**Kick-off memo: shop delivery bicycle**

Bakers, grocers and chemists in flat towns want a pedal bicycle for short rounds with one basket of goods. Vans can't park near their customers, and ordinary bicycles fall over while they are being loaded. We plan 2,000 a year, at a works cost of no more than 450 euros each.

**Load and riders**
- Rider up to 100 kg, who may stand on one pedal; 300 N on one grip.
- Goods up to 25 kg, in the shops' own basket: 350 mm long, 370 mm wide, 300 mm deep. It drops in from above.
- The basket's floor is at most 700 mm above the ground when parked.
- The load must not tug at the steering.
- Riders get on and off at every door, often in an apron. The frame stays below 750 mm at 100 mm ahead of the saddle.
- The saddle can be raised by at least 100 mm.

**On the road**
- One gear. A turn of the cranks covers 4 to 5.2 m.
- The steering turns at least 50 degrees each way when ridden.
- At most 30 kg unladen, 2.1 m long and 500 mm wide, for shop passages.

**At the kerb**
- One person parks and loads it. It stands by itself, full or empty, on a pavement that falls 5 degrees sideways.

**Appearance and upkeep**
- The shop's name shows on both sides, on at least 0.1 m² each.
- It stands outdoors in all weather. Between yearly services the shops only pump up the tyres, so the brake can't need adjusting. Any cycle dealer must be able to supply tyres, tubes, chain and brake parts.

**Our works**

We build steel tube frames. We have no press that can draw sheet into deep shapes, and we won't buy one for this volume.

**Design reasoning**

## What a round with a full basket asks

I take four load cases from the memo: 1,000 N on the saddle, 1,000 N on one pedal, 300 N on one grip, and 250 N in the basket. Kerbs may triple the basket's load. The worst case for the frame is a rider standing on the pedals with a full basket.

## Where the basket goes

| Choice | Alternative | Why it loses |
|---|---|---|
| Basket over the front wheel | Basket between rider and front wheel | Adds at least 350 mm to 1,860 mm: 2.21 m, over the limit |
| Carrier on the frame | Carrier on the fork | At 10 degrees of lean, 43 N acts 294 mm from the steering axis: 12.8 Nm, or 69 N at a grip |
| 20 in front wheel | 26 in in front too | Lifts the floor by 160 mm, to 791 mm |
| 26 in rear wheel | 20 in behind too | Rolls harder over kerbs, and needs at least 51 teeth in front for 4 m per turn on a 20-tooth sprocket |
| Two sloping main tubes | One main tube | 426 MPa in the tube, see below |
| Stand under the basket | Stand at the rear axle | The support narrows to a point at the front tyre, right under the load |

The carrier is a hoop over three rails. The rails' tops are 631 mm high and the hoop is 416 mm wide inside, so the basket has 23 mm to spare each side. Bolts at two heights hold the carrier to the head lugs. The load's centre lies 270 mm ahead of the lower bolt, and the bolts are 232 mm apart in height, so the upper one takes about 250 × 270 / 232 = 290 N.

The rails are 16 mm tube with 3 mm walls. If the two outer ones carried everything as cantilevers, each would see 125 N × 270 mm / 341 mm³ = 99 MPa. Three times that is still below S355's 355 MPa.

## A frame low enough to step through

A level top tube would run at 866 mm, where it meets the head. I slope it down to join the seat tube 244 mm above the bracket. Its upper side is then at about 640 mm where the rider steps over.

It is tempting to leave this tube out. With the rider on the pedals, the front wheel pushes up with 659 N, which bends the frame just ahead of the bracket shell by 659 × 0.702 − 250 × 0.694 = 289 Nm. One 28.6 × 1.2 mm tube (679 mm³) would see 426 MPa and yield. With two tubes, I estimate a thrust of about 700 N in the upper one and 70 Nm at each tube's ends, or about 103 MPa.

The gap between the tubes takes the shop's name: a 1.5 mm aluminium panel of about 0.13 m², held by four clips.

The lower tube leaves the head almost square to the steering axis, and everything on the fork passes beneath it at any angle.

## Standing still while it is loaded

Two legs swing on bolts under the front of the carrier. Their feet are 400 mm apart and, with the rear tyre, make a triangle about 340 mm wide under the load. The front tyre hangs 32 mm clear.

The legs lean 6.5 degrees past upright against stop pins, so weight holds them there. A spring crosses the pivot at half swing, and pulls the stand either against its stops or up toward a clip on the left rail.

## From foot to road, and stopping

The 44 and 20 teeth give 2.2 turns of a 666 mm wheel: 4.6 m. Cranks are 170 mm long, so 1,000 N makes 170 Nm, and the chain pulls 170 / 0.089 = 1.9 kN. The rear axle has 17 mm of slot in which its washers sit fully. A pair of links needs 12.7 mm. With the nuts alone, only friction would hold the axle against the chain. If it slipped, the chain could drop and the coaster brake would be gone, so each axle end has a bought screw tensioner that bears on the dropout's rear end.

Rim brakes need adjusting as blocks and cables wear. A bought coaster hub is enclosed, brakes when pedalled backward, and needs no lever on the bar. The memo asks for one gear, which rules out a geared hub.

The pedal spindle is weakest in the 12.3 mm relief between thread and collar. With the foot on the pedal's middle it sees 1,000 N × 51 mm / 182 mm³ = 280 MPa, without counting the collar's help. It is 42CrMo4.

## Steering and saddle

A cone in the stem's slit foot grips the fork column. At the column's mouth, 300 N on one grip bends the stem by 80 Nm, or 136 MPa on 589 mm³. The front axle's washers have 12.1 mm spigots that can't pass the fork's 10.3 mm slots, so a slack nut doesn't free the wheel.

The saddle is leather hung between a rear plate and a nose piece, on three coils of 5 mm wire: 80,000 × 5⁴ / (8 × 30³ × 3) = 77 N/mm each. A screw at the nose takes up the leather's stretch. Two rods, the stretchers, take the leather's pull. At 8 mm I estimate 670 MPa in them, and a broken one throws the rider, so they are 10 mm: 670 × (8/10)³ = 343 MPa. The post sits 191 mm deep.

## What each family is made of

| Pieces | Material | Process at 2,000 a year | What it asks of the shape |
|---|---|---|---|
| Main tubes | S355 | Sawn, mitred with hole saws, brazed | Stock diameters |
| Lugs, bracket shell, crown, saddle clamp and nose | Cast steel | Investment cast, holes machined | Straight sockets, small brazing gaps |
| Stays, fork blades, bar, carrier, stand | S355 tube | Bent; some ends pressed flat | One radius per piece, vents in closed tubes |
| Dropouts, fork ends, chainwheel, saddle plate | S355 plate | Laser cut | Flat outlines |
| Bracket spindle, cups, head races | 16MnCr5 | Turned, case-hardened, ground | Grinding stock |
| Cranks | 42CrMo4 | Forged, then bored | 5 degrees of draft |
| Cotters, front axle, pedal spindles | 42CrMo4 | Turned | Shoulders and fillets |
| Rims, mudguards | Aluminium 6063-T6 | Section rolled to a hoop | One section all round |
| Saddle top | Leather | Pressed over a form | No undercuts |

Drawn sheet lugs would need the press that we don't have. Castings also bring the carrier's bosses with them.

To hold the cost, one drawing serves both sides for the chainstays, seat stays, dropouts, fork blades and stand legs. One cross tube fits both carrier and stand.

We buy the coaster hub, tyres, tubes, spokes, chain, chain tensioners, bearings, grips, bell, reflector and fasteners.

## Putting it together

1. Braze the frame and fork; weld the carrier and stand; paint them.
2. Press in the head races and fit the fork.
3. Fit the sign panel, bracket bearings, cranks and cotters.
4. Fit the rear mudguard, rear wheel, chain, tensioners and brake arm, then the front mudguard and wheel.
5. Bolt on the carrier with its stand.
6. Fit the bar, seat post, saddle and pedals.

## Does it answer the memo?

| Target | Verdict |
|---|---|
| Rider, pedal, grip and basket loads | To be tested; the sums above stay below yield |
| Basket 350 × 370 × 300 mm, from above | Met: the hoop is open above and 416 mm wide inside, with about 410 mm of length between the head tube and the front uprights' bends |
| Floor at most 700 mm | Met: 631 mm |
| Load doesn't tug at the steering | Met: the carrier is on the frame |
| Frame below 750 mm at the step | Met: about 640 mm |
| Saddle rises 100 mm | Met: at 125 mm, 66 mm of post is still held |
| 4 to 5.2 m per turn | Met: 4.6 m |
| Steering 50 degrees each way | Met when ridden: at least 60 |
| At most 30 kg | Met: 25.8 kg as modelled, which leaves 4.2 kg for the changes below |
| 2.1 m × 500 mm | Met: about 1,860 × 448 mm with the steering straight |
| Stands by itself while it is loaded | Missed: a push of about 30 N rolls it off its stand when empty. How hard one person must pull to park it full has to be worked out |
| Stands on a 5 degree side slope | To be tested; I estimate that it tips at about 10 |
| Name on 0.1 m² each side | Met: about 0.13 m² |
| Weather, no brake adjustment for a year | Missed so far: the chain needs a case and the leather saddle a rain cover, and neither is in the model yet. With both, a year outdoors has to be tested |
| Dealer spares | Missed for the rear tyre: many dealers must order the 47-571, so the rim must change to the common 559 mm size. The front tyre, tubes, chain and hub are standard |
| 450 euros | Not costed; shared parts, laser-cut plates and one gear serve it, but every piece has to be priced before release |

I accept these weak spots, save where I name a change:
- **One brake, on the rear wheel.** Where the law asks for two independent brakes, a front brake must be added. A dropped chain leaves no brake at all, so every bicycle needs one: a drum in the front hub that runs a year unadjusted, with a wider fork and longer bar ends to take the hub and its lever. That need is missed so far: the hub's width, the hold for its brake arm on the fork and the cable's way past the carrier have to be worked out.
- **Steering when parked.** With the stand down, its legs stop the front wheel well short of 50 degrees.
- **Open chain.** It can catch an apron, and rain and dirt reach it all year while nobody oils it. A chain case must cover it; its shape and brackets have to be worked out.
- **Parked hold.** An estimated push of 30 N rolls the empty bicycle off its stand. It can then fall on whoever loads it, so a latch beside the pivot, released by hand, must lock the legs down. Its shape, its spring and the reach to its release have to be worked out.
- **Highly stressed pieces.** I estimate 600 MPa on the cotters' flats and 343 MPa in the saddle's stretchers. The drawings must call for quenched and tempered 42CrMo4, since the soft steel could yield in the cotters. Both need a load test, the stretchers for fatigue too.
- **Saddle screw.** It is reached only from behind, under the leather, with a long ball-end key.

The model that follows has no front brake, stand latch or chain case, and no bicycle should be sold without them. They add cost and weight that we still have to work out.

design.py (build123d, millimetres) builds the pieces and their assembly, and ends with product, the parts list, where each made piece names the folder of its shop programs. Part 1 of 3:

FILE: design.py
import math

from build123d import *


S235, S355, C45, CAST, SPRING_STEEL = "mild steel S235", "structural steel S355", "steel C45", "cast steel", "spring steel"
FREE_CUTTING, CASE_STEEL, ALLOY = "free-cutting steel 11SMnPb30", "case-hardening steel 16MnCr5", "alloy steel 42CrMo4"
AL_SHEET, AL_SECTION, LEATHER = "aluminium 5052-H32", "aluminium 6063-T6", "leather"
CUT = Mode.SUBTRACT
UP = (Align.CENTER, Align.CENTER, Align.MIN)
FLIP = Rot(180, 0, 0)


def sin(angle):
    return math.sin(math.radians(angle))


def cos(angle):
    return math.cos(math.radians(angle))


def way(angle):
    """A direction in the plane of the frame: 0 is forward, 90 is up."""
    return Vector(cos(angle), 0, sin(angle))


def at(point, angle=0):
    """A place in the plane of the frame, its X along that direction."""
    return Pos(point) * Rot(0, -angle, 0)


def slope(a, b):
    return math.degrees(math.atan2(b.Z - a.Z, b.X - a.X))


def side(y):
    """A place beside the frame, its Z pointing outward: y < 0 is the right, the chain's side."""
    return Pos(0, y, 0) * Rot(-90 if y > 0 else 90, 0, 0)


def spot(place, *point):
    return (place * Pos(*point)).position


def reach(start, angle, centre, radius):
    """How far a line runs from its start until it leaves a circle."""
    along = (centre - start).dot(way(angle))
    return along + math.sqrt(radius**2 - (centre - start).length ** 2 + along**2)


# Wheels: tyres 47-571 and 50-406, axles M10 x 1
REAR_R, REAR_SEAT_R, FRONT_R, FRONT_SEAT_R = 333, 285.5, 253, 203
RIM_W, RIM_WALL, RIM_FLANGE, RIM_DEPTH, RIM_FLOOR = 32, 2.5, 6, 13, 3
SPOKE_D, SPOKE_HOLE, ELBOW, NIPPLE_HOLE, NIPPLE_HEAD, VALVE_HOLE = 2.3, 2.8, 4, 4.2, 6.4, 8.5  # 13 G spokes, Schrader valve
FLANGE_T, FLANGE_EDGE = 3, 4
REAR = dict(seat=REAR_SEAT_R, spokes=36, cross=3, circle=30, flange=27)
FRONT = dict(seat=FRONT_SEAT_R, spokes=28, cross=2, circle=21, flange=30)
AXLE_D, AXLE_PITCH, REAR_HALF, FRONT_HALF, REAR_AXLE_HALF, FRONT_AXLE_HALF = 10, 1, 57, 45, 75, 61
HUB_HALF, HUB_BEARING, BEARING_PRESS, END_PLAY = 36, (10, 26, 8), 0.01, 0.2  # sealed ball bearings 6000
AXLE_SHOULDER = HUB_HALF - HUB_BEARING[2]
HUB_FLOOR = AXLE_SHOULDER - END_PLAY / 2
HUB_BORE, HUB_WAIST, HUB_NECK, HUB_WAIST_HALF, AXLE_MIDDLE, SPACER_D = 16, 22, 32, 24, 13, 14
AXLE = Vector(0, 0, REAR_R)

# Drive: chain 1/2 x 1/8 in to ISO 081
PITCH, ROLLER, CHAIN_INSIDE, LINKS, SPROCKET_TEETH, CHAINWHEEL_TEETH = 12.7, 7.75, 3.3, 114, 20, 44
TOOTH_TIP, BEVEL_L, BEVEL_T = 4, 3.5, 0.6  # the bevel on both sides of the teeth leads the chain on
CHAIN_LINE, TOOTH_T, WEBS, DRIVER_D = 47, 3, 6, 35  # the sprocket has the standard three-lug bore
STAY_ANGLE, CENTRES = -3, 518.4
SPROCKET_R, CHAINWHEEL_R = (PITCH / 2 / sin(180 / n) for n in (SPROCKET_TEETH, CHAINWHEEL_TEETH))
CHAIN_SLANT = math.degrees(math.asin((CHAINWHEEL_R - SPROCKET_R) / CENTRES))
CHAIN_RUN = CENTRES * cos(CHAIN_SLANT) / PITCH
WHEEL_ANGLE = STAY_ANGLE + 90 + CHAIN_SLANT - 11 * 360 / SPROCKET_TEETH
CRANK_ANGLE = STAY_ANGLE + 90 + CHAIN_SLANT + (CHAIN_RUN - 64) * 360 / CHAINWHEEL_TEETH
BRACKET = AXLE + way(STAY_ANGLE) * CENTRES
CHAINSTAYS = at(AXLE, STAY_ANGLE)
REAR_WHEEL = at(AXLE, WHEEL_ANGLE) * side(0)
CRANKS = at(BRACKET, CRANK_ANGLE)

# Bottom bracket: BSA thread 1.370 in x 24, right cup left-handed, shell 68 wide
SHELL_D, SHELL_HALF, SHELL_BORE, CUP_THREAD, TPI24, CUP_END, THREAD_END = 42, 34, 33.7, 34.8, 25.4 / 24, 21, 18
SPINDLE_D, SPINDLE_PLAY, SPINDLE_HALF, SPINDLE_FLAT, FLAT_W, RELIEF = 16, 0.03, 75, 5, 10, 2
BRACKET_BALL, BRACKET_RACE, BRACKET_BALL_Z = 6.35, 3.2, 30
BRACKET_BALL_R = SPINDLE_D / 2 + BRACKET_RACE
CUP_FLANGE_D, CUP_FLANGE_T, CUP_FLATS, CUP_FACE, PIN_HOLE_R = 42, 3.5, 36, 38.5, 12.5
LOCKRING_D, LOCKRING_T, NOTCH_W, NOTCH_R = 46, 4, 6, 20.5

# Cranks and pedals: cotters 9.5, pedal thread 9/16 in x 20, the left one left-handed
CRANK_L, CRANK_Y, BOSS_R, EYE_R, EYE_HALF, DRAFT = 170, 66, 17, 12.5, 6.5, 5
BOSS_TOP, BOSS_FOOT = SPINDLE_HALF - CRANK_Y, CHAIN_LINE + TOOTH_T / 2 - CRANK_Y
SPIGOT_D, SPIGOT_FLATS = 26, 22
COTTER_D, COTTER_OFFSET, COTTER_TAPER, COTTER_HEAD, COTTER_NECK, COTTER_TIP, TAIL_FLAT = 9.5, 7.9, 4, -21, 8, 27, 2.45
DRIVEN = 0.03  # how far a tightened wedge or cone beds into its seat
PEDAL_THREAD, TPI20, PEDAL_TILT = 14.29, 25.4 / 20, 30
COLLAR_D, COLLAR_L, COLLAR_FLATS, ROOT_R, PEDAL_HALF = 19, 7, 15, 2, 42
CRANK_BEARING, END_BEARING, END_SEAT = (12, 24, 6), (8, 22, 7), 20  # sealed ball bearings 6901 and 608; the 608 holds the pedal endwise
PEDAL_IN = COLLAR_L + ROOT_R
PEDAL_LAND, PEDAL_SHOULDER = PEDAL_IN + CRANK_BEARING[2] + 1, PEDAL_IN + PEDAL_HALF + END_SEAT
PEDAL_OUT = PEDAL_SHOULDER + END_BEARING[2]
PEDAL_TIP = PEDAL_OUT + 10
BARREL_D, BARREL_END_D, BARREL_BORE, BARREL_WAIST, WAIST_ENDS = 29, 27, 14, 18, (-32, 16)
CAP_Z, CAP_THREAD, CAP_PITCH, CAP_NOSE, CAP_BORE, CAP_DEPTH, CAP_HEAD = END_SEAT + END_BEARING[2], 24, 1, 6, 17, 11, 4
CAP_L, BARREL_THREAD_END = PEDAL_HALF - CAP_Z, CAP_Z + CAP_NOSE - 2 * CAP_PITCH
CAGE_T, CAGE_HALF, CAGE_H = 2, 31, 32

# Frame: 1 1/8 in tubes brazed into cast lugs
TUBE_D, TUBE_WALL, SEAT_WALL, GAP, SOCKET_D, SOCKET_L, SHELL_SOCKET_L = 28.6, 1.2, 1.5, 0.1, 32.8, 40, 44
SLEEVE_GAP, POST_PLAY, PIVOT_HOLE = 0.15, 0.15, 8.5
SEAT_ANGLE, DOWN_ANGLE, TOP_ANGLE, RAKE = 115.5, 26.5, 36.5, 28
DOWN_L, HEAD_D, HEAD_WALL, HEAD_L, DOWN_Z, TOP_Z, SLEEVE_D = 577, 33, 1.6, 392, 22, 365, 37.2
SEAT = at(BRACKET, SEAT_ANGLE - 90)
HEAD = at(BRACKET + way(DOWN_ANGLE) * DOWN_L, RAKE) * Pos(0, 0, -DOWN_Z)
TOP_JOINT = spot(HEAD, 0, 0, TOP_Z)
TOP_L = (TOP_JOINT - BRACKET).dot(way(SEAT_ANGLE - 90)) / cos(TOP_ANGLE - SEAT_ANGLE + 90)
MIDDLE_JOINT = TOP_JOINT - way(TOP_ANGLE) * TOP_L
SEAT_TUBE_TOP, SEAT_LUG_TOP, BINDER, EAR_HALF, SLIT = 528, 556, (-21.5, 0, 542), 17, 2
SLIT_SAW, SLIT_SAW_AT = 63, (-38, 0, 552)  # the seat lug's slit
POST_D, POST_WALL, POST_FOOT, POST_TOP = 25.4, 2, 365, 591  # 1 in seat post
UPPER_BOSS, LOWER_BOSS, BOSS_D, BOSS_HALF = (-31, 0, 333), (-34, 0, 72), 18, 24
VENT_D, SHELL_VENT = 3, 20  # let the air out of closed tubes while they are hot

# Rear triangle
SMALL_D, SMALL_WALL, CARRIER_WALL, SMALL_BEND = 16, 2, 3, 40  # tube of seat stays, carrier and stand
CHAINSTAY_D, CHAINSTAY_BEND, CHAINSTAY_FLAT, SOCKET_Y = 19, 57, 35, 21
DROPOUT_T, BRIDGE_D, EYE_END, EYE_FLAT, REAR_EYELET, JAW_END, TENSIONER_T = 4, 12, 12, 28, (-24, 20), -20, 2
DROPOUT_Y = REAR_HALF + DROPOUT_T
CHAINSTAY_Y = DROPOUT_Y + SMALL_WALL
CHAINSTAY_PATH = [(20, -CHAINSTAY_Y, 0), (130, -CHAINSTAY_Y, 0), (372, -41.5, 0), (450, -SOCKET_Y, 0), (CENTRES - 26, -SOCKET_Y, 0)]
SEAT_STAY_FOOT, BINDER_AT = spot(CHAINSTAYS, -4, 0, 24), spot(SEAT, *BINDER)
SEAT_STAY_ANGLE, SEAT_STAY_L = slope(SEAT_STAY_FOOT, BINDER_AT), (BINDER_AT - SEAT_STAY_FOOT).length
SEAT_STAYS = at(SEAT_STAY_FOOT, SEAT_STAY_ANGLE)
SEAT_STAY_PATH = [(0, -DROPOUT_Y - SMALL_WALL, 0), (65, -DROPOUT_Y - SMALL_WALL, 0), (325, -38.5, 0),
                  (SEAT_STAY_L - 55, -EAR_HALF - SMALL_WALL, 0), (SEAT_STAY_L + EYE_END, -EAR_HALF - SMALL_WALL, 0)]

# Fork and headset to the 1 in JIS standard: thread 1 in x 24, cups 30.0, crown race 27.0, stem 22.2
STEER_ANGLE, OFFSET, FORK_L = 16, 68, 329
STEER = HEAD * Rot(0, 0, STEER_ANGLE)
FRONT_AXLE = Vector(OFFSET, 0, -FORK_L)
FRONT_WHEEL = STEER * at(FRONT_AXLE, -99) * side(0)
COLUMN_D, COLUMN_WALL, COLUMN_BORE, COLUMN_BORE_L, COLUMN_THREAD_L, COLUMN_FLAT, COLUMN_FLAT_L = 25.4, 2.5, 22.3, 92, 32, 12, 13
RACE_SEAT, SEAT_DEPTH, RACE_SPIGOT, CROWN_SEAT, RACE_D, PRESS = 30, 12, 10, 27, 44, 0.09
HEAD_BALL, HEAD_RACE, HEAD_BALL_R, HEAD_BALL_Z, CONE_TIP, CONE_RIM = 4.76, 2.4, 17.5, 5.4, 4.4, 19.4
CUP_H, CROWN_RACE_H, SCREWED_RACE_H, KEY_WASHER_T, LOCKNUT_H, LOCKNUT_FLATS = 9, 11, 17, 1.5, 10, 32
LOCKNUT_Z = HEAD_L + SCREWED_RACE_H + KEY_WASHER_T
COLUMN_TOP, CROWN_FOOT, CROWN_HALF, CROWN_TOP, CROWN_BOLT_Z = LOCKNUT_Z + 8.5, -40, 17, -17, -27
BLADE_D, BLADE_WALL, BLADE_BEND, BLADE_FLAT, BLADE_END, BLADE_VENT = 22, 1.6, 300, 24, 14, 67
BLADE_Y, BLADE_KNEE = FRONT_HALF + DROPOUT_T + BLADE_WALL, Vector(0, 0, -200)
SLOT_W, KEYHOLE, FORK_EYELET, AXLE_WASHER_D, AXLE_WASHER_T = AXLE_D + 0.3, 12.5, (-4, -24), 20, 2
BLADE_ANGLE = slope(BLADE_KNEE, FRONT_AXLE)
FORK_TIP = at(FRONT_AXLE, BLADE_ANGLE) * side(0)
BLADE_PATH = [(0, 0, CROWN_TOP - 3), BLADE_KNEE, spot(FORK_TIP, -BLADE_END, 0, 0)]
STEM_D, STEM_WALL, STEM_FOOT, STEM_TOP, STEM_SLIT_L, LUG_TOP = 22.2, 2, 335, 482, 36, 510
CONE_FOOT, CONE_TOP, TAPER_L, CONE_BIG, CONE_SMALL, STEM_SLIT, FIN_T = -3, 15, 12, 21, STEM_D - 2 * STEM_WALL, 3, 2.4
BAR_D, BAR_WALL, BAR_BEND, BAR_X, BAR_Z = 22.2, 1.5, 45, 20, 496
BAR_HALF = [(BAR_X, 152, BAR_Z), (-26, 184, 566), (-152, 186, 584)]
BAR_PATH = [(x, -y, z) for x, y, z in BAR_HALF[::-1]] + BAR_HALF
GRIP_L, BELL_Y = 98, 76

GUARD_T, BEAD_D, STAY_D, STAY_T, STAY_BEND, STAY_END, STAY_FLAT, STAY_HOLE = 1.2, 3, 5, 2, 7.5, 6, 22, 4.5
REAR_GUARD = dict(width=57, depth=28, corner=17)
FRONT_GUARD = dict(width=68, depth=41, corner=28)
REAR_GUARD_R, REAR_SWEEP_R, REAR_GUARD_ANGLES = 356, 480, (168, 52, 4.5)
FRONT_GUARD_R, FRONT_GUARD_ANGLES, BRACKET_ANGLE, REFLECTOR_ANGLE = 277, (185, 56), 114, 143
SWEEP_CENTRE = AXLE + way(REAR_GUARD_ANGLES[1]) * (REAR_GUARD_R - REAR_SWEEP_R)
UPPER_BRIDGE_X = reach(SEAT_STAY_FOOT, SEAT_STAY_ANGLE, AXLE, REAR_GUARD_R + BRIDGE_D / 2)
LOWER_BRIDGE_X = reach(AXLE, STAY_ANGLE, SWEEP_CENTRE, REAR_SWEEP_R + BRIDGE_D / 2)
UPPER_BRIDGE_AT, LOWER_BRIDGE_AT = spot(SEAT_STAYS, UPPER_BRIDGE_X, 0, 0), spot(CHAINSTAYS, LOWER_BRIDGE_X, 0, 0)
UPPER_SCREW, LOWER_SCREW = slope(AXLE, UPPER_BRIDGE_AT), slope(SWEEP_CENTRE, LOWER_BRIDGE_AT)
REAR_STAY = dict(screw=AXLE + way(148) * 334.5, guard=REAR_GUARD["width"] / 2, eyelet=spot(CHAINSTAYS * side(0), *REAR_EYELET), fork=DROPOUT_Y)
FRONT_STAY = dict(screw=FRONT_AXLE + way(166) * 243, guard=FRONT_GUARD["width"] / 2, eyelet=spot(FORK_TIP, *FORK_EYELET), fork=FRONT_HALF + DROPOUT_T)
BRACKET_T, BRACKET_W, BRACKET_TOE = 2, 16, 9
BRACKET_SCREW = FRONT_AXLE + way(BRACKET_ANGLE) * FRONT_GUARD_R

# Carrier and stand; on feet 400 apart it leans 10 degrees before it tips
HOOP_Z, HOOP_FRONT, HOOP_REAR, HOOP_HALF = 878, 1480, 1030, 216
RAIL_Z, RAIL_Y, RAIL_REAR, RAIL_FRONT, CROSS_X = 623, 102, 1100, 1466, 1132
UPPER_BOLT, LOWER_BOLT, EYE_Y = spot(HEAD, *UPPER_BOSS), spot(HEAD, *LOWER_BOSS), BOSS_HALF + CARRIER_WALL
STAND_PIVOT, STAND_LEAN, LEG_KNEE, LEG_ANKLE, FOOT_Y, PLUG_H = Vector(1412, 0, 590), 6.5, 440, 520, 200, 5
STAND = at(STAND_PIVOT, STAND_LEAN)
LEG_L, LEG_FLAT, CROSS_BAR_Z = (STAND_PIVOT.Z - PLUG_H) / cos(STAND_LEAN), 46, -72
LEG_PATH = [(0, -RAIL_Y, 14), (0, -RAIL_Y, -LEG_KNEE), (0, -FOOT_Y, -LEG_ANKLE), (0, -FOOT_Y, -LEG_L)]
WASHER_T, STAND_LUG_T, STAND_PLAY, STAND_CLIP_X, STAND_CLIP_W = 1.6, 5, 1, 1160, 36
STAND_LUG_Y, BUSH_L = RAIL_Y - CARRIER_WALL - STAND_PLAY, 2 * (CARRIER_WALL + STAND_PLAY)
BUSH_D, BUSH_PLAY, BUSH_FLANGE_D, BUSH_FLANGE_T, STOP_D, STOP_DROP = 12, 0.2, 18, 1.5, 10, 24
CARRIER_VENTS = 1300
STAND_SPRING_D, STAND_SPRING_WIRE, STAND_SPRING_Y, ANCHOR_ANGLE, ANCHOR_DROP, ANCHOR_D, ANCHOR_NECK, COPE_D = 21, 3.5, 24, 20, 170, 12, 8, SMALL_D + 1
RAIL_BEND = Vector(RAIL_FRONT - SMALL_BEND * math.tan(math.atan2(HOOP_Z - RAIL_Z, HOOP_FRONT - RAIL_FRONT) / 2), 0, RAIL_Z + SMALL_BEND)
ANCHORS = [place * side(RAIL_Y) for place in (at(RAIL_BEND + way(ANCHOR_ANGLE - 90) * SMALL_BEND, ANCHOR_ANGLE), STAND * at((0, 0, -ANCHOR_DROP), 90))]
HOOKS = [spot(anchor, 0, 0, STAND_SPRING_Y) for anchor in ANCHORS]
STAND_SPRING_L = (HOOKS[1] - HOOKS[0]).length - ANCHOR_D

# Sign panel
PANEL_T, PANEL_INSET, CLIP_T, CLIP_W, CLIP_BEND, CLIP_FLAT, CLIP_SCREW, CLIP_END = 1.5, 19.5, 0.8, 12, 3.2, 1, 28, 34
CLIP_D, PANEL_HOLE = TUBE_D - 0.3, 7  # the clips squeeze the tubes, and the holes take up the frame's errors
CLIPS = [at(MIDDLE_JOINT + way(TOP_ANGLE) * s, TOP_ANGLE - 90) for s in (85, 430)] + [at(BRACKET + way(DOWN_ANGLE) * s, DOWN_ANGLE + 90) for s in (105, 438)]

# Saddle: a leather hammock between cantle and nose, bolted to three coils on twin rails, 7 mm at 44 centres
CLAMP_Z, CLAMP_X, CLAMP_D, CLAMP_HALF, JAW_T, SERRATIONS, SERRATION_H, SERRATION_R = 575, 25, 32, 15, 8.5, 60, 0.6, 12  # serrations set the tilt in steps of 6 degrees
SADDLE = Pos(spot(SEAT, CLAMP_X, 0, CLAMP_Z))
WIRE_D, WIRE_Y, WIRE_RISE, WIRE_BEND, WIRE_FLAT, WIRE_END, M6_HOLE = 7, 22, 9, 8, 28, 9, 6.6
COIL_WIRE, COIL_R, COIL_PITCH, COIL_TURNS, COIL_EYE_R, ROCK = 5, 15, 12, 3, 5.8, 4
COIL_H = COIL_TURNS * COIL_PITCH + COIL_WIRE
REAR_POST, NOSE_POST = Vector(-76, 42), 112
COIL_FEET = [Vector(REAR_POST.X, s * REAR_POST.Y, 0.4 * WIRE_D) for s in (-1, 1)] + [Vector(NOSE_POST, 0, WIRE_D + WASHER_T)]
STRETCHER_D, STRETCHER_BEND, STRETCHER_DIP, STRETCHER_TIP, SPACER_L = 10, 20, 34, Vector(93, 7, 58), 12.2
STRETCHER_Z, SHACKLE_Z = COIL_FEET[0].Z + COIL_H + 0.2 * STRETCHER_D, COIL_FEET[2].Z + COIL_H
SHACKLE_REAR, SHACKLE_FRONT, SHACKLE_HALF, SHACKLE_FOOT = 82, 98, 17, 6
PIN_D, PIN_HOLE, PIN_Z, PIN_L, PIN_DEPTH = 8, 8.2, 71, 50, 13  # a ball-end key turns the tension pin from behind, which takes up 10 mm
PLATE_T, LEATHER_T, SINK_D, CANTLE_Z = 6, 4, 2.24 * 6, STRETCHER_Z + 0.2 * STRETCHER_D + SPACER_L  # countersinks for ISO 10642 M6
NOSE_REAR, NOSE_BOSS, NOSE_TIP, NOSE_FOOT, NOSE_TOP, NOSE_WALL, NOSE_RIVET = 101, 116, 139, 63, 87, 4, 108
RIM_TILT, NOSE_CORNER, WAIST_CORNER = 5, Vector(144, 17), Vector(20, 30)
SADDLE_RIM = at((0, 0, 50), RIM_TILT)


def peg(d, start, end, mode=Mode.ADD):
    """A cylinder from point to point, in the part that is being built."""
    run = Vector(end) - Vector(start)
    with Locations(Plane(start, z_dir=run)):
        Cylinder(d / 2, run.length, align=UP, mode=mode)


def cross_hole(d, point, direction=(0, 1, 0), half=60):
    peg(d, Vector(point) - Vector(direction) * half, Vector(point) + Vector(direction) * half, CUT)


def outline(points):
    """A face. A third number is the radius of the arc that leads to the point: positive turns clockwise."""
    with BuildSketch() as sketch:
        with BuildLine():
            for a, b in zip(points, points[1:] + points[:1]):
                RadiusArc(a[:2], b[:2], b[2]) if len(b) > 2 else Line(a[:2], b[:2])
        make_face()
    return sketch.face()


def rounded(corners):
    """A face with corners (x, y, radius)."""
    with BuildSketch() as sketch:
        add(outline([corner[:2] for corner in corners]))
        for x, y, radius in corners:
            if radius:
                fillet(sketch.vertices().sort_by_distance((x, y, 0))[0], radius)
    return sketch.face()


def mirrored(half):
    return half + [(x, -y, radius) for x, y, radius in half[::-1] if y]

def turned(points):
    """Revolves an outline of (radius, z) about Z, in the part that is being built."""
    revolve(Plane.XZ * outline(points), Axis.Z)


def ring(outer, bore, start, end):
    with BuildPart() as part:
        turned([(bore / 2, start), (outer / 2, start), (outer / 2, end), (bore / 2, end)])
    return part.part


def centre_line(corners, radius):
    corners = [Vector(corner) for corner in corners]
    start = corners[0]
    with BuildLine() as path:
        for a, b, c in zip(corners, corners[1:], corners[2:]):
            before, after = (b - a).normalized(), (c - b).normalized()
            lead = radius * math.tan(math.radians(before.get_angle(after)) / 2)
            if (b - before * lead - start).length > 0.01:
                Line(start, b - before * lead)
            start = b + after * lead
            TangentArc(b - before * lead, start, tangent=before)
        Line(start, corners[-1])
    return path.wire()

def flat_size(d, wall):
    """Width and thickness of a tube's end pressed shut, or of a rod's end hammered flat."""
    return (math.pi * (d - wall) / 2 + wall, 2 * wall) if wall else (1.96 * d, 0.4 * d)


def bent(corners, radius, d, wall=0, flats=(0, 0), thin=(0, 1, 0), flush=False):
    """Tube or rod bent at its corners; its ends may be flattened over a length, square to `thin`, or flush with that side."""
    corners = [Vector(corner) for corner in corners]
    width, thickness = flat_size(d, wall)
    with BuildPart() as part:
        for end, inner, flat in (0, 1, flats[0]), (-1, -2, flats[1]):
            if flat:
                tip = Plane(corners[end], x_dir=thin, z_dir=corners[inner] - corners[end])
                shift = flush * (d - thickness) / 2, 0
                with BuildSketch(tip), Locations(shift):
                    SlotOverall(width, thickness, rotation=90)
                extrude(amount=flat)
                for skin, mode in [(0, Mode.ADD)] + [(wall, CUT)] * bool(wall):
                    with BuildSketch(tip.offset(flat)), Locations(shift):
                        SlotOverall(width - 2 * skin, max(thickness - 2 * skin, 0.1), rotation=90)
                    with BuildSketch(tip.offset(flat + 1.2 * d)):
                        Circle(d / 2 - skin)
                    loft(mode=mode)
                corners[end] = tip.offset(flat + 1.2 * d).origin
        for edge in centre_line(corners, radius).edges():
            with BuildSketch(Plane(edge @ 0, z_dir=edge % 0)):
                Circle(d / 2)
                if wall:
                    Circle(d / 2 - wall, mode=CUT)
            sweep(path=edge)
    return part.part


def strip(corners, radius, thickness, width):
    """Sheet bent along a middle line of (x, z) corners, centred on y = 0."""
    corners = [Vector(x, 0, z) for x, z in corners]
    with BuildPart() as part:
        with BuildSketch(Plane(corners[0], x_dir=(0, 1, 0), z_dir=corners[1] - corners[0])):
            Rectangle(width, thickness)
        sweep(path=centre_line(corners, radius + thickness / 2))
    return part.part


# Frame
def make_head_tube():
    with BuildPart() as part:
        add(ring(HEAD_D, HEAD_D - 2 * HEAD_WALL, 0, HEAD_L))
        for end, inward in (0, 1), (HEAD_L, -1):
            peg(RACE_SEAT, (0, 0, end), (0, 0, end + inward * SEAT_DEPTH), CUT)
            peg(2 * VENT_D, (0, 0, end + inward * 25), (-HEAD_D, 0, end + inward * 25), CUT)
    return part.part


def make_seat_tube():
    return ring(TUBE_D, TUBE_D - 2 * SEAT_WALL, SHELL_D / 2, SEAT_TUBE_TOP)


def mitred(d, wall, start, end, mitres):
    """A tube or, without a wall, a bar along X; each mitre is (x, diameter, angle) of the tube that it meets."""
    with BuildPart() as part:
        peg(d, (start, 0, 0), (end, 0, 0))
        if wall:
            peg(d - 2 * wall, (start, 0, 0), (end, 0, 0), CUT)
        for x, other, angle in mitres:
            cross_hole(other, (x, 0, 0), way(angle))
    return part.part


TOP_MITRES = [(0, TUBE_D + GAP, SEAT_ANGLE - TOP_ANGLE), (TOP_L, HEAD_D + GAP, 90 + RAKE - TOP_ANGLE)]
DOWN_MITRES = [(DOWN_L, HEAD_D + GAP, 90 + RAKE - DOWN_ANGLE)]
CROSS_MITRES = [(x, SMALL_D + GAP, 90) for x in (-RAIL_Y, RAIL_Y)]
MITRE_TIP = 4


def make_top_tube():
    return mitred(TUBE_D, TUBE_WALL, 7, TOP_L - 10, TOP_MITRES)


def make_down_tube():
    return mitred(TUBE_D, TUBE_WALL, SHELL_D / 2, DOWN_L - 10, DOWN_MITRES)


def lug(outer, bore, start, end, z, angle, boss=None):
    """A sleeve along Z with one socket, and a boss for the carrier's bolt."""
    joint = Vector(0, 0, z)
    with BuildPart() as part:
        peg(outer, (0, 0, start), (0, 0, end))
        peg(SOCKET_D, joint, joint + way(angle) * SOCKET_L)
        fillet(part.edges().filter_by(GeomType.BSPLINE), 2)
        if boss:
            peg(BOSS_D, Vector(boss) - (0, BOSS_HALF, 0), Vector(boss) + (0, BOSS_HALF, 0))
            with Locations((boss[0] / 2, 0, boss[2])):
                Box(-boss[0], 24, 8)
            cross_hole(PIVOT_HOLE, boss)
        peg(bore + SLEEVE_GAP, (0, 0, start), (0, 0, end), CUT)
        peg(TUBE_D + GAP, joint, joint + way(angle) * SOCKET_L, CUT)
    return part.part


UPPER_SOCKET, LOWER_SOCKET, MIDDLE_SOCKET = 180 + TOP_ANGLE - RAKE, 180 + DOWN_ANGLE - RAKE, 90 + TOP_ANGLE - SEAT_ANGLE


def make_upper_head_lug():
    return lug(SLEEVE_D, HEAD_D, UPPER_BOSS[2] - 12, HEAD_L - 1, TOP_Z, UPPER_SOCKET, UPPER_BOSS)


def make_lower_head_lug():
    return lug(SLEEVE_D, HEAD_D, 1, LOWER_BOSS[2] + 12, DOWN_Z, LOWER_SOCKET, LOWER_BOSS)


def make_middle_lug():
    return lug(SOCKET_D + 0.4, TUBE_D, -28, 32, 0, MIDDLE_SOCKET)


def make_seat_lug(slit=True):
    with BuildPart() as part:
        peg(SOCKET_D, (0, 0, SEAT_TUBE_TOP - 20), (0, 0, SEAT_LUG_TOP))
        peg(BOSS_D, Vector(BINDER) - (0, EAR_HALF, 0), Vector(BINDER) + (0, EAR_HALF, 0))
        peg(TUBE_D + GAP, (0, 0, SEAT_TUBE_TOP - 20), (0, 0, SEAT_TUBE_TOP), CUT)
        peg(POST_D + POST_PLAY, (0, 0, SEAT_TUBE_TOP), (0, 0, SEAT_LUG_TOP), CUT)
        if slit:
            cross_hole(SLIT_SAW, SLIT_SAW_AT, half=SLIT / 2)
        cross_hole(PIVOT_HOLE, BINDER)
    return part.part


MAIN_SOCKETS = [SEAT_ANGLE - STAY_ANGLE, DOWN_ANGLE - STAY_ANGLE]


def make_bracket_shell():
    with BuildPart() as part:
        peg(SHELL_D, (0, -SHELL_HALF, 0), (0, SHELL_HALF, 0))
        for angle in MAIN_SOCKETS:
            peg(SOCKET_D, (0, 0, 0), way(angle) * SHELL_SOCKET_L)
        for y in -SOCKET_Y, SOCKET_Y:
            peg(CHAINSTAY_D + 4, (0, y, 0), (-SHELL_SOCKET_L, y, 0))
            peg(CHAINSTAY_D + GAP, (CHAINSTAY_PATH[-1][0] - CENTRES, y, 0), (-SHELL_SOCKET_L, y, 0), CUT)
        for angle in MAIN_SOCKETS:
            peg(TUBE_D + GAP, way(angle) * SHELL_D / 2, way(angle) * SHELL_SOCKET_L, CUT)
            peg(SHELL_VENT, (0, 0, 0), way(angle) * SHELL_SOCKET_L, CUT)
        cross_hole(SHELL_BORE, (0, 0, 0))
        peg(VENT_D, (0, 0, 0), (0, 0, -SHELL_D), CUT)  # drains the frame
        for s in -1, 1:
            peg(CUP_THREAD, (0, s * THREAD_END, 0), (0, s * SHELL_HALF, 0), CUT)
    return part.part


def vent(point, direction):
    peg(VENT_D, point, Vector(point) + Vector(direction) * 12, CUT)


def make_chainstay():
    with BuildPart() as part:
        add(bent(CHAINSTAY_PATH, CHAINSTAY_BEND, CHAINSTAY_D, SMALL_WALL, (CHAINSTAY_FLAT, 0)))
        vent((85, -CHAINSTAY_Y, 0), (0, 1, 0))
    return part.part


def make_seat_stay():
    with BuildPart() as part:
        add(bent(SEAT_STAY_PATH, SMALL_BEND, SMALL_D, SMALL_WALL, (EYE_FLAT, EYE_FLAT)))
        cross_hole(PIVOT_HOLE, (SEAT_STAY_L, 0, 0))
        vent((54, SEAT_STAY_PATH[0][1], 0), (0, 1, 0))
    return part.part


def bridge_mitres(a, b, x, d):
    """Where a bridge at x meets the stays, which run straight from a to b."""
    rise = (b[1] - a[1]) / (b[0] - a[0])
    half, splay = -a[1] - rise * (x - a[0]), math.degrees(math.atan(rise))
    return [(-half, d + GAP, 90 - splay), (half, d + GAP, 90 + splay)]


UPPER_MITRES = bridge_mitres(*SEAT_STAY_PATH[2:4], UPPER_BRIDGE_X, SMALL_D)
LOWER_MITRES = bridge_mitres(*CHAINSTAY_PATH[2:4], LOWER_BRIDGE_X, CHAINSTAY_D)


def bridge(mitres, screw):
    with BuildPart() as part:
        add(mitred(BRIDGE_D, 0, mitres[0][0] + 2, mitres[1][0] - 2, mitres))
        cross_hole(5.5, (0, 0, 0), (0, sin(screw), cos(screw)))
    return part.part


def make_seat_stay_bridge():
    return bridge(UPPER_MITRES, UPPER_SCREW - SEAT_STAY_ANGLE)


def make_chainstay_bridge():
    return bridge(LOWER_MITRES, LOWER_SCREW - STAY_ANGLE)


def make_dropout():
    with BuildPart() as part:
        with BuildSketch():
            add(rounded([(JAW_END, -14, 4), (52, -14, 4), (52, 14, 4), (22, 14, 8), (17, 42, 4), (-3, 52, 4), (-16, 27, 6), (-31, 27, 6), (-31, 13, 6), (JAW_END, 13, 4)]))
            with Locations(REAR_EYELET):
                Circle(STAY_HOLE / 2, mode=CUT)
            with Locations((-11, 0)):
                SlotCenterToCenter(36, SLOT_W, mode=CUT)  # the axle slides here to tension the chain
        extrude(amount=DROPOUT_T / 2, both=True)
    return part.part


# Fork and steering
def make_fork_column():
    with BuildPart() as part:
        add(ring(COLUMN_D, COLUMN_D - 2 * COLUMN_WALL, CROWN_FOOT, COLUMN_TOP))
        chamfer(part.faces().sort_by(Axis.Z)[-1].outer_wire().edges(), 0.6)
        peg(COLUMN_BORE, (0, 0, COLUMN_TOP - COLUMN_BORE_L), (0, 0, COLUMN_TOP), CUT)  # takes the stem
        with Locations((-COLUMN_FLAT - 5, 0, COLUMN_TOP - COLUMN_FLAT_L)):
            Box(10, 20, 20, align=UP, mode=CUT)  # keys the washer
        cross_hole(6.6, (0, 0, CROWN_BOLT_Z), (1, 0, 0))
    return part.part


def make_fork_crown():
    with BuildPart() as part:
        with Locations((0, 0, CROWN_FOOT + 2)):
            Box(20, 2 * BLADE_Y, CROWN_TOP - CROWN_FOOT - 2, align=UP)
        with BuildSketch(Plane.XY.offset(CROWN_FOOT)):
            RectangleRounded(2 * CROWN_HALF, 2 * CROWN_HALF, 9)
        extrude(amount=-CROWN_RACE_H - CROWN_FOOT)
        peg(CROWN_SEAT + PRESS, (0, 0, -CROWN_RACE_H), (0, 0, 6 - CROWN_RACE_H))
        for y in -BLADE_Y, BLADE_Y:
            peg(BLADE_D + 5, (0, y, CROWN_TOP), (0, y, CROWN_FOOT - 6))
            peg(BLADE_D + GAP, (0, y, BLADE_PATH[0][2]), (0, y, CROWN_FOOT - 6), CUT)
        cross_hole(COLUMN_D + GAP, (0, 0, 0), (0, 0, 1))
        cross_hole(6.6, (0, 0, CROWN_BOLT_Z), (1, 0, 0))
    return part.part


def make_fork_blade():
    with BuildPart() as part:
        add(bent(BLADE_PATH, BLADE_BEND, BLADE_D, BLADE_WALL, (0, BLADE_FLAT)))
        vent(spot(FORK_TIP, -BLADE_VENT, 0, 0), way(BLADE_ANGLE - 90))  # under the tip, where it also drains
    return part.part


def make_fork_end():
    root, (x, y) = -BLADE_END - BLADE_FLAT, FORK_EYELET
    with BuildPart() as part:
        with BuildSketch():
            add(rounded([(root, -18, 4), (x - 9, -18, 3), (x - 7, y - 7, 6), (x + 7, y - 7, 6), (15, -10, 4), (15, 13, 6), (root, 19, 4)]))
            Circle(KEYHOLE / 2, mode=CUT)
            with Locations((10, 0)):
                Rectangle(20, SLOT_W, mode=CUT)
            with Locations(FORK_EYELET):
                Circle(STAY_HOLE / 2, mode=CUT)
        extrude(amount=DROPOUT_T / 2, both=True)
    return part.part


def make_fork_washer():
    # Its spigot sits in the keyhole and can't pass the slot, so a slack nut doesn't free the wheel
    bore, spigot, rim, foot = AXLE_D / 2 + 0.1, KEYHOLE / 2 - 0.2, AXLE_WASHER_D / 2, 0.5 - DROPOUT_T
    with BuildPart() as part:
        turned([(bore, foot), (spigot, foot), (spigot, 0), (rim, 0), (rim, AXLE_WASHER_T), (bore, AXLE_WASHER_T)])
    return part.part


def make_head_race(stock=0):
    wall, floor = HEAD_BALL_R + HEAD_RACE - stock, HEAD_BALL_Z - HEAD_RACE + stock
    spigot, bore = (RACE_SEAT + PRESS) / 2 + stock, COLUMN_D / 2 + 0.8
    with BuildPart() as part:
        turned([(bore, -RACE_SPIGOT), (spigot - stock - 0.4, -RACE_SPIGOT), (spigot, 1 + 2.5 * stock - RACE_SPIGOT), (spigot, 0), (RACE_D / 2 - 3, 0), (RACE_D / 2, 3, -3),
                (RACE_D / 2, CUP_H), (wall, CUP_H), (wall, HEAD_BALL_Z), (HEAD_BALL_R, floor, HEAD_RACE - stock), (bore, floor)])
    return part.part


def cone_track(bore, stock):
    """The ball track of a headset cone, from its bore outward."""
    root, roof = HEAD_BALL_R - HEAD_RACE + stock, HEAD_BALL_Z + HEAD_RACE - stock
    return [(bore / 2, CONE_TIP), (root, CONE_TIP), (root, HEAD_BALL_Z), (HEAD_BALL_R, roof, HEAD_RACE - stock), (CONE_RIM, roof)]


def make_crown_race(stock=0):
    bore = CROWN_SEAT - 2 * stock
    with BuildPart() as part:
        turned(cone_track(bore, stock) + [(CONE_RIM, CROWN_RACE_H), (bore / 2 + 0.6 + stock, CROWN_RACE_H), (bore / 2, CROWN_RACE_H - 0.6 - stock)])
    return part.part


def make_screwed_race(stock=0):
    with BuildPart() as part:
        turned(cone_track(COLUMN_D, stock) + [(CONE_RIM, CUP_H + 0.8), (RACE_D / 2, CUP_H + 0.8), (RACE_D / 2, SCREWED_RACE_H - 3), (17, SCREWED_RACE_H), (COLUMN_D / 2, SCREWED_RACE_H)])
    return part.part


def make_keyed_washer():
    with BuildPart() as part:
        with BuildSketch():
            Circle(17)
            Circle(COLUMN_D / 2 + 0.15, mode=CUT)
            with Locations((-COLUMN_FLAT - 1.1, 0)):
                Rectangle(2, 12)
        extrude(amount=KEY_WASHER_T)
    return part.part


def hexagon(flats, start, end):
    """A hexagon with turned corners."""
    corner = flats / 2 / cos(30)
    bevel = (corner - flats / 2) * math.tan(math.radians(30))
    with BuildPart() as part:
        turned([(0, start), (flats / 2 - 0.1, start), (corner + 0.1, start + bevel + 0.1), (corner + 0.1, end - bevel - 0.1), (flats / 2 - 0.1, end), (0, end)])
        with BuildSketch(Plane.XY.offset(start)):
            RegularPolygon(corner, 6)
        extrude(amount=end - start, mode=Mode.INTERSECT)
    return part.part


def make_head_locknut():
    with BuildPart() as part:
        add(hexagon(LOCKNUT_FLATS, 0, LOCKNUT_H))
        cross_hole(COLUMN_D, (0, 0, 0), (0, 0, 1))
    return part.part


def make_stem():
    with BuildPart() as part:
        turned([(CONE_BIG / 2, STEM_FOOT), (STEM_D / 2, STEM_FOOT), (STEM_D / 2, STEM_TOP), (CONE_SMALL / 2, STEM_TOP), (CONE_SMALL / 2, STEM_FOOT + TAPER_L)])
        with Locations((0, 0, STEM_FOOT)):
            Box(30, STEM_SLIT, STEM_SLIT_L, align=UP, mode=CUT)  # the cone spreads this end in the column
    return part.part


def make_expander_cone():
    flank = [(CONE_BIG / 2 + DRIVEN - z * (CONE_BIG - CONE_SMALL) / 2 / TAPER_L, z) for z in (CONE_FOOT, CONE_TOP)]
    with BuildPart() as part:
        turned([(0, CONE_FOOT), *flank, (0, CONE_TOP)])
        Box(CONE_BIG / 2 + 0.2, FIN_T, CONE_TOP, align=(Align.MIN, Align.CENTER, Align.MIN))  # rides in the stem's slit, so the cone can't turn with the bolt
        cross_hole(8, (0, 0, 0), (0, 0, 1))
    return part.part


def make_stem_lug():
    with BuildPart() as part:
        peg(STEM_D + 5, (BAR_X, -20, BAR_Z), (BAR_X, 20, BAR_Z))
        peg(STEM_D + 5, (0, 0, STEM_TOP - 18), (0, 0, LUG_TOP))
        cross_hole(BAR_D + GAP, (BAR_X, 0, BAR_Z))
        peg(STEM_D + GAP, (0, 0, STEM_TOP - 18), (0, 0, STEM_TOP), CUT)
        peg(8.5, (0, 0, STEM_TOP), (0, 0, LUG_TOP), CUT)
    return part.part


def make_handlebar():
    return bent(BAR_PATH, BAR_BEND, BAR_D, BAR_WALL)


# Carrier and stand
def eye_path(bolt, corner):
    """From a flattened end at a head lug out to the first corner, on the left side."""
    run = way(slope(bolt, Vector(corner)))
    return [bolt + run * s + (0, EYE_Y, 0) for s in (-EYE_END, 60)] + [Vector(corner)]


def right_side(path):
    return [Vector(p.X, -p.Y, p.Z) for p in path]


def upright(y):
    foot, top = Vector(RAIL_FRONT, y, RAIL_Z), Vector(HOOP_FRONT, y, HOOP_Z)
    return [foot, top - (top - foot).normalized() * MITRE_TIP]


HOOP_SIDE = eye_path(UPPER_BOLT, (966, 125, HOOP_Z)) + [Vector(x, HOOP_HALF, HOOP_Z) for x in (HOOP_REAR, HOOP_FRONT)]
HOOP_PATH = right_side(HOOP_SIDE) + HOOP_SIDE[::-1]
LEFT_RAIL_PATH = eye_path(LOWER_BOLT, (RAIL_REAR, RAIL_Y, RAIL_Z)) + upright(RAIL_Y)
RIGHT_RAIL_PATH = right_side(LEFT_RAIL_PATH)
CENTRE_RAIL_PATH = [Vector(CROSS_X + MITRE_TIP, 0, RAIL_Z)] + upright(0)


def make_carrier_hoop():
    with BuildPart() as part:
        add(bent(HOOP_PATH, SMALL_BEND, SMALL_D, CARRIER_WALL, (EYE_FLAT, EYE_FLAT)))
        cross_hole(8.5, UPPER_BOLT)
        for y in -HOOP_HALF, HOOP_HALF:
            vent((CARRIER_VENTS, y, HOOP_Z), (0, 0, -1))
    return part.part


def rail(path, flat):
    with BuildPart() as part:
        add(bent(path, SMALL_BEND, SMALL_D, CARRIER_WALL, (flat, 0)))
        cross_hole(SMALL_D + GAP, (HOOP_FRONT, path[-1].Y, HOOP_Z))
        cross_hole(8.5, LOWER_BOLT) if flat else cross_hole(SMALL_D + GAP, (CROSS_X, 0, RAIL_Z))
        if path is LEFT_RAIL_PATH:
            cross_hole(4.5, (STAND_CLIP_X, RAIL_Y, RAIL_Z))
        else:
            vent((CARRIER_VENTS, path[-1].Y, RAIL_Z), (0, 0, -1))
    return part.part


def make_right_rail():
    return rail(RIGHT_RAIL_PATH, EYE_FLAT)


def make_left_rail():
    return rail(LEFT_RAIL_PATH, EYE_FLAT)


def make_centre_rail():
    return rail(CENTRE_RAIL_PATH, 0)


def make_cross_tube():
    with BuildPart() as part:
        add(mitred(SMALL_D, CARRIER_WALL, MITRE_TIP - RAIL_Y, RAIL_Y - MITRE_TIP, CROSS_MITRES))
        vent((40, 0, 0), (0, -1, 0))
    return part.part


STOP = ((flat_size(SMALL_D, CARRIER_WALL)[0] + STOP_D) / 2, -STOP_DROP)  # the legs lean on this pin


def make_stand_lug():
    top = RAIL_Z - math.sqrt((SMALL_D / 2) ** 2 - (RAIL_Y - STAND_LUG_Y) ** 2) - STAND_PIVOT.Z
    edge = [(x, (top - x * sin(STAND_LEAN)) / cos(STAND_LEAN), 0) for x in (14, -28)]
    with BuildPart() as part:
        with BuildSketch():
            add(rounded([*edge, (-13, -10, 10), (8, -35, 10), (28, -35, 10), (28, -14, 10), (14, 6, 10)]))
            Circle(4.25, mode=CUT)
            with Locations(STOP):
                Circle((STOP_D + 0.2) / 2, mode=CUT)
        extrude(amount=STAND_LUG_T / 2, both=True)
    return part.part

def make_stop_pin():
    with BuildPart() as part:
        peg(STOP_D, (0, 0, -STAND_LUG_T - 3), (0, 0, BUSH_L))
    return part.part


def make_pivot_bush():
    bore, r, top = PIVOT_HOLE / 2, (BUSH_D - BUSH_PLAY) / 2, BUSH_L + BUSH_FLANGE_T
    with BuildPart() as part:
        turned([(bore, 0), (r, 0), (r, BUSH_L), (BUSH_FLANGE_D / 2, BUSH_L), (BUSH_FLANGE_D / 2, top), (bore, top)])
    return part.part

def make_spring_anchor():
    # Coped to the tube that it is welded on; the spring's hook lies in its neck
    r, neck, y = ANCHOR_D / 2, ANCHOR_NECK / 2, STAND_SPRING_Y
    with BuildPart() as part:
        turned([(0, 6), (r, 6), (r, y - 2), (neck, y - 2), (neck, y + 2), (r, y + 2), (r, y + 4.5), (r - 0.5, y + 5), (0, y + 5)])
        cross_hole(COPE_D, (0, 0, (SMALL_D - COPE_D) / 2), (1, 0, 0))
    return part.part


def make_stand_spring():
    return ring(STAND_SPRING_D, STAND_SPRING_D - 2 * STAND_SPRING_WIRE, 0, STAND_SPRING_L)


def stand_clip_path():
    # Over the rail, then round the folded leg, which springs it open
    drop, middle = RAIL_Z - STAND_PIVOT.Z, (SMALL_D + CLIP_T) / 2
    half = [(middle, middle), (middle, -12), (5, 7 - drop), (9.9, -drop), (3.5, -9 - drop), (9, -17 - drop)]
    return [(-x, z) for x, z in half[::-1]] + half


def make_stand_clip():
    with BuildPart() as part:
        add(strip(stand_clip_path(), CLIP_BEND, CLIP_T, STAND_CLIP_W))
        cross_hole(4.5, (0, 0, 0), (1, 0, 0))
    return part.part


def make_stand_leg():
    with BuildPart() as part:
        add(bent(LEG_PATH, SMALL_BEND, SMALL_D, CARRIER_WALL, (LEG_FLAT, 0)))
        cross_hole(BUSH_D, (0, -RAIL_Y, 0))
    return part.part


# Sign panel
def make_sign_panel():
    corners = [(p.X, p.Z) for p in (BRACKET, spot(HEAD, 0, 0, DOWN_Z), TOP_JOINT, MIDDLE_JOINT)]
    with BuildPart() as part:
        with BuildSketch() as sketch:
            Polygon(*corners, align=None)
            offset(amount=-PANEL_INSET)
            for p, radius in (UPPER_BOLT, 26), (LOWER_BOLT, 20), (spot(HEAD, -30, 0, 54), 22), (BRACKET, 48):
                with Locations((p.X, p.Z)):
                    Circle(radius, mode=CUT)
            fillet(sketch.vertices(), 3)
            with Locations([(p.X, p.Z) for p in (spot(clip, CLIP_SCREW, 0, 0) for clip in CLIPS)]):
                Circle(PANEL_HOLE / 2, mode=CUT)
        extrude(amount=PANEL_T / 2, both=True)
    return part.part


def clip_shape(d, gap, straight):
    """Middle radii of a clip's band and heel, the angle at which the band ends, and the start of its ear."""
    band, heel, ear = (d + CLIP_T) / 2, CLIP_BEND + CLIP_T / 2, (gap + CLIP_T) / 2
    angle = math.degrees(math.atan2(straight, band + heel) + math.asin((ear + heel) / math.hypot(band + heel, straight)))
    return band, heel, angle, ((band + heel) * cos(angle) + straight * sin(angle), ear)


def clip(d, gap, straight, width):
    """A band round a tube along Z, with two ears along X that a screw draws together."""
    band, heel, angle, start = clip_shape(d, gap, straight)
    with BuildPart() as part:
        with BuildLine() as path:
            ear = Line((CLIP_END, start[1]), start)
            turn = JernArc(ear @ 1, ear % 1, heel, angle - 90)
            flat = PolarLine(turn @ 1, straight, direction=turn % 1)
            JernArc(flat @ 1, flat % 1, band, 180 - angle)
        with BuildSketch(Plane((CLIP_END, start[1], 0), x_dir=(0, 0, 1), z_dir=(-1, 0, 0))):
            Rectangle(width, CLIP_T)
        sweep(path=path.wire())
        mirror(about=Plane.XZ)
        cross_hole(5.5, (CLIP_SCREW, 0, 0))
    return part.part


def make_panel_clip():
    return clip(CLIP_D, PANEL_T, CLIP_FLAT, CLIP_W)


# Mudguards
def guard_section(width, depth, corner):
    """X points from the crown toward the axle."""
    with BuildSketch() as sketch:
        for skin, mode in (0, Mode.ADD), (GUARD_T, CUT):
            add(rounded(mirrored([(depth, width / 2 - skin, 0), (skin, width / 2 - skin, corner - skin)])), mode=mode)
        with GridLocations(0, width - BEAD_D, 1, 2), Locations((depth, 0)):
            Circle(BEAD_D / 2)  # beads stiffen and blunt the edges
    return sketch.face()


def guard_arc(section, centre, radius, start, end):
    revolve(Plane(centre + way(start) * radius, x_dir=-way(start), z_dir=way(start - 90)) * section, Axis(centre, (0, 1, 0)), start - end)


def make_rear_mudguard():
    tail, knee, nose = REAR_GUARD_ANGLES
    with BuildPart() as part:
        guard_arc(guard_section(**REAR_GUARD), AXLE, REAR_GUARD_R, tail, knee)
        guard_arc(guard_section(**REAR_GUARD), SWEEP_CENTRE, REAR_SWEEP_R, knee, nose)
        for point, angle in (UPPER_BRIDGE_AT, UPPER_SCREW), (LOWER_BRIDGE_AT, LOWER_SCREW), (AXLE + way(REFLECTOR_ANGLE) * REAR_GUARD_R, REFLECTOR_ANGLE):
            cross_hole(5.5, point, way(angle), 10)
        cross_hole(STAY_HOLE, REAR_STAY["screw"])
    return part.part


def make_front_mudguard():
    with BuildPart() as part:
        guard_arc(guard_section(**FRONT_GUARD), FRONT_AXLE, FRONT_GUARD_R, *FRONT_GUARD_ANGLES)
        cross_hole(5.5, BRACKET_SCREW, way(BRACKET_ANGLE), 10)
        cross_hole(STAY_HOLE, FRONT_STAY["screw"])
    return part.part


def stay_path(screw, guard, eyelet, fork):
    """From the guard's screw at x = 0 to the eyelet."""
    length, near, far = (eyelet - screw).length, -guard - STAY_T / 2, -fork - STAY_T / 2
    return [(-STAY_END, near, 0), (28, near, 0), (length - 28, far, 0), (length + STAY_END, far, 0)]


def stay_places(screw, eyelet, **_):
    place = at(screw, slope(screw, eyelet))
    return [place, place * FLIP]


def mudguard_stay(sizes):
    path = stay_path(**sizes)
    with BuildPart() as part:
        add(bent(path, STAY_BEND, STAY_D, 0, (STAY_FLAT, STAY_FLAT)))
        for x in 0, path[-1][0] - STAY_END:
            cross_hole(STAY_HOLE, (x, path[0][1], 0))
    return part.part


def make_rear_stay():
    return mudguard_stay(REAR_STAY)


def make_front_stay():
    return mudguard_stay(FRONT_STAY)


def bracket_path():
    screw, x = BRACKET_SCREW + way(BRACKET_ANGLE) * BRACKET_T / 2, -CROWN_HALF - BRACKET_T / 2
    knee = screw + way(BRACKET_ANGLE - 90) * (x - screw.X) / cos(BRACKET_ANGLE - 90)
    toe = screw - way(BRACKET_ANGLE - 90) * BRACKET_TOE
    return [(x, CROWN_BOLT_Z + BRACKET_TOE), (x, knee.Z), (toe.X, toe.Z)]


def make_mudguard_bracket():
    with BuildPart() as part:
        add(strip(bracket_path(), BRACKET_T, BRACKET_T, BRACKET_W))
        cross_hole(6.6, (0, 0, CROWN_BOLT_Z), (1, 0, 0))
        cross_hole(5.5, BRACKET_SCREW, way(BRACKET_ANGLE), 10)
    return part.part


# Wheels
def lacing(seat, spokes, cross, circle, flange):
    """For each spoke: the middle of its hole in the flange, the seat of its nipple, and the side that its elbow lies on."""
    laced = []
    for k in range(spokes):
        angle, hand, lead = (k + 0.5) * 360 / spokes, (-1) ** k, (-1) ** (k // 2)
        hole = Vector(circle, 0, hand * flange).rotate(Axis.Z, angle + lead * cross * 720 / spokes)
        laced.append((hole, Vector(seat - RIM_DEPTH + RIM_FLOOR, 0, 0).rotate(Axis.Z, angle), hand * lead))
    return laced


def spoke_places(wheel, end):
    """Places at the hub (end 0) or at the rim (end 1), X along the spoke."""
    places = []
    for hole, nipple, elbow in lacing(**wheel):
        run = (nipple - hole).normalized()
        places.append(Location(Plane((hole, nipple)[end], x_dir=run, z_dir=(Vector(0, 0, 1) - run * run.Z) * elbow)))
    return places


def spoke_length(wheel):
    hole, nipple, elbow = lacing(**wheel)[0]
    return (nipple - hole).length


def nipple_places(wheel):
    return [place * Rot(0, 90 + math.degrees(math.atan2(ELBOW, spoke_length(wheel))), 0) for place in spoke_places(wheel, 1)]


def rim_section():
    """X points from the bead seat toward the axle."""
    outer, inner = RIM_W / 2, RIM_W / 2 - RIM_WALL
    return rounded(mirrored([(RIM_DEPTH, 9, 8), (3, outer, 4), (-RIM_FLANGE, outer, 0), (-RIM_FLANGE, inner, 0), (0, inner, 0), (0, inner - 3, 0),
                             (RIM_DEPTH - RIM_FLOOR, 6, 2)]))


def rim(wheel):
    with BuildPart() as part:
        revolve(Plane((wheel["seat"], 0, 0), x_dir=(-1, 0, 0), z_dir=(0, 1, 0)) * rim_section(), Axis.Z)
        with Locations(nipple_places(wheel)):
            add(nipple_seat(), mode=CUT)
        cross_hole(VALVE_HOLE, (wheel["seat"] - RIM_DEPTH, 0, 0), (1, 0, 0), 10)
    return part.part


def nipple_seat():
    sink = (NIPPLE_HEAD - NIPPLE_HOLE) / 2
    with BuildPart() as part:
        turned([(0, -8), (NIPPLE_HOLE / 2, -8), (NIPPLE_HOLE / 2, -sink), (NIPPLE_HEAD / 2 + 3, 3), (0, 3)])
    return part.part


def make_rear_rim():
    return rim(REAR)


def make_front_rim():
    return rim(FRONT)


def spoke_holes(wheel):
    with Locations([hole for hole, nipple, elbow in lacing(**wheel)]):
        Cylinder(SPOKE_HOLE / 2, FLANGE_T, mode=CUT)


def make_front_hub():
    rim_r, inner, outer = FRONT["circle"] + FLANGE_EDGE, FRONT["flange"] - FLANGE_T / 2, FRONT["flange"] + FLANGE_T / 2
    bore, waist, neck, seat_r = HUB_BORE / 2, HUB_WAIST / 2, HUB_NECK / 2, (HUB_BEARING[1] - BEARING_PRESS) / 2
    with BuildPart() as part:
        turned([(bore, 0), (waist, 0), (waist, HUB_WAIST_HALF), (neck, HUB_WAIST_HALF), (neck, inner), (rim_r, inner), (rim_r, outer), (neck, outer), (neck, HUB_HALF),
                (seat_r + 0.4, HUB_HALF), (seat_r, HUB_HALF - 0.4), (seat_r, HUB_FLOOR), (bore, HUB_FLOOR)])
        mirror(about=Plane.XY)
        spoke_holes(FRONT)
    return part.part
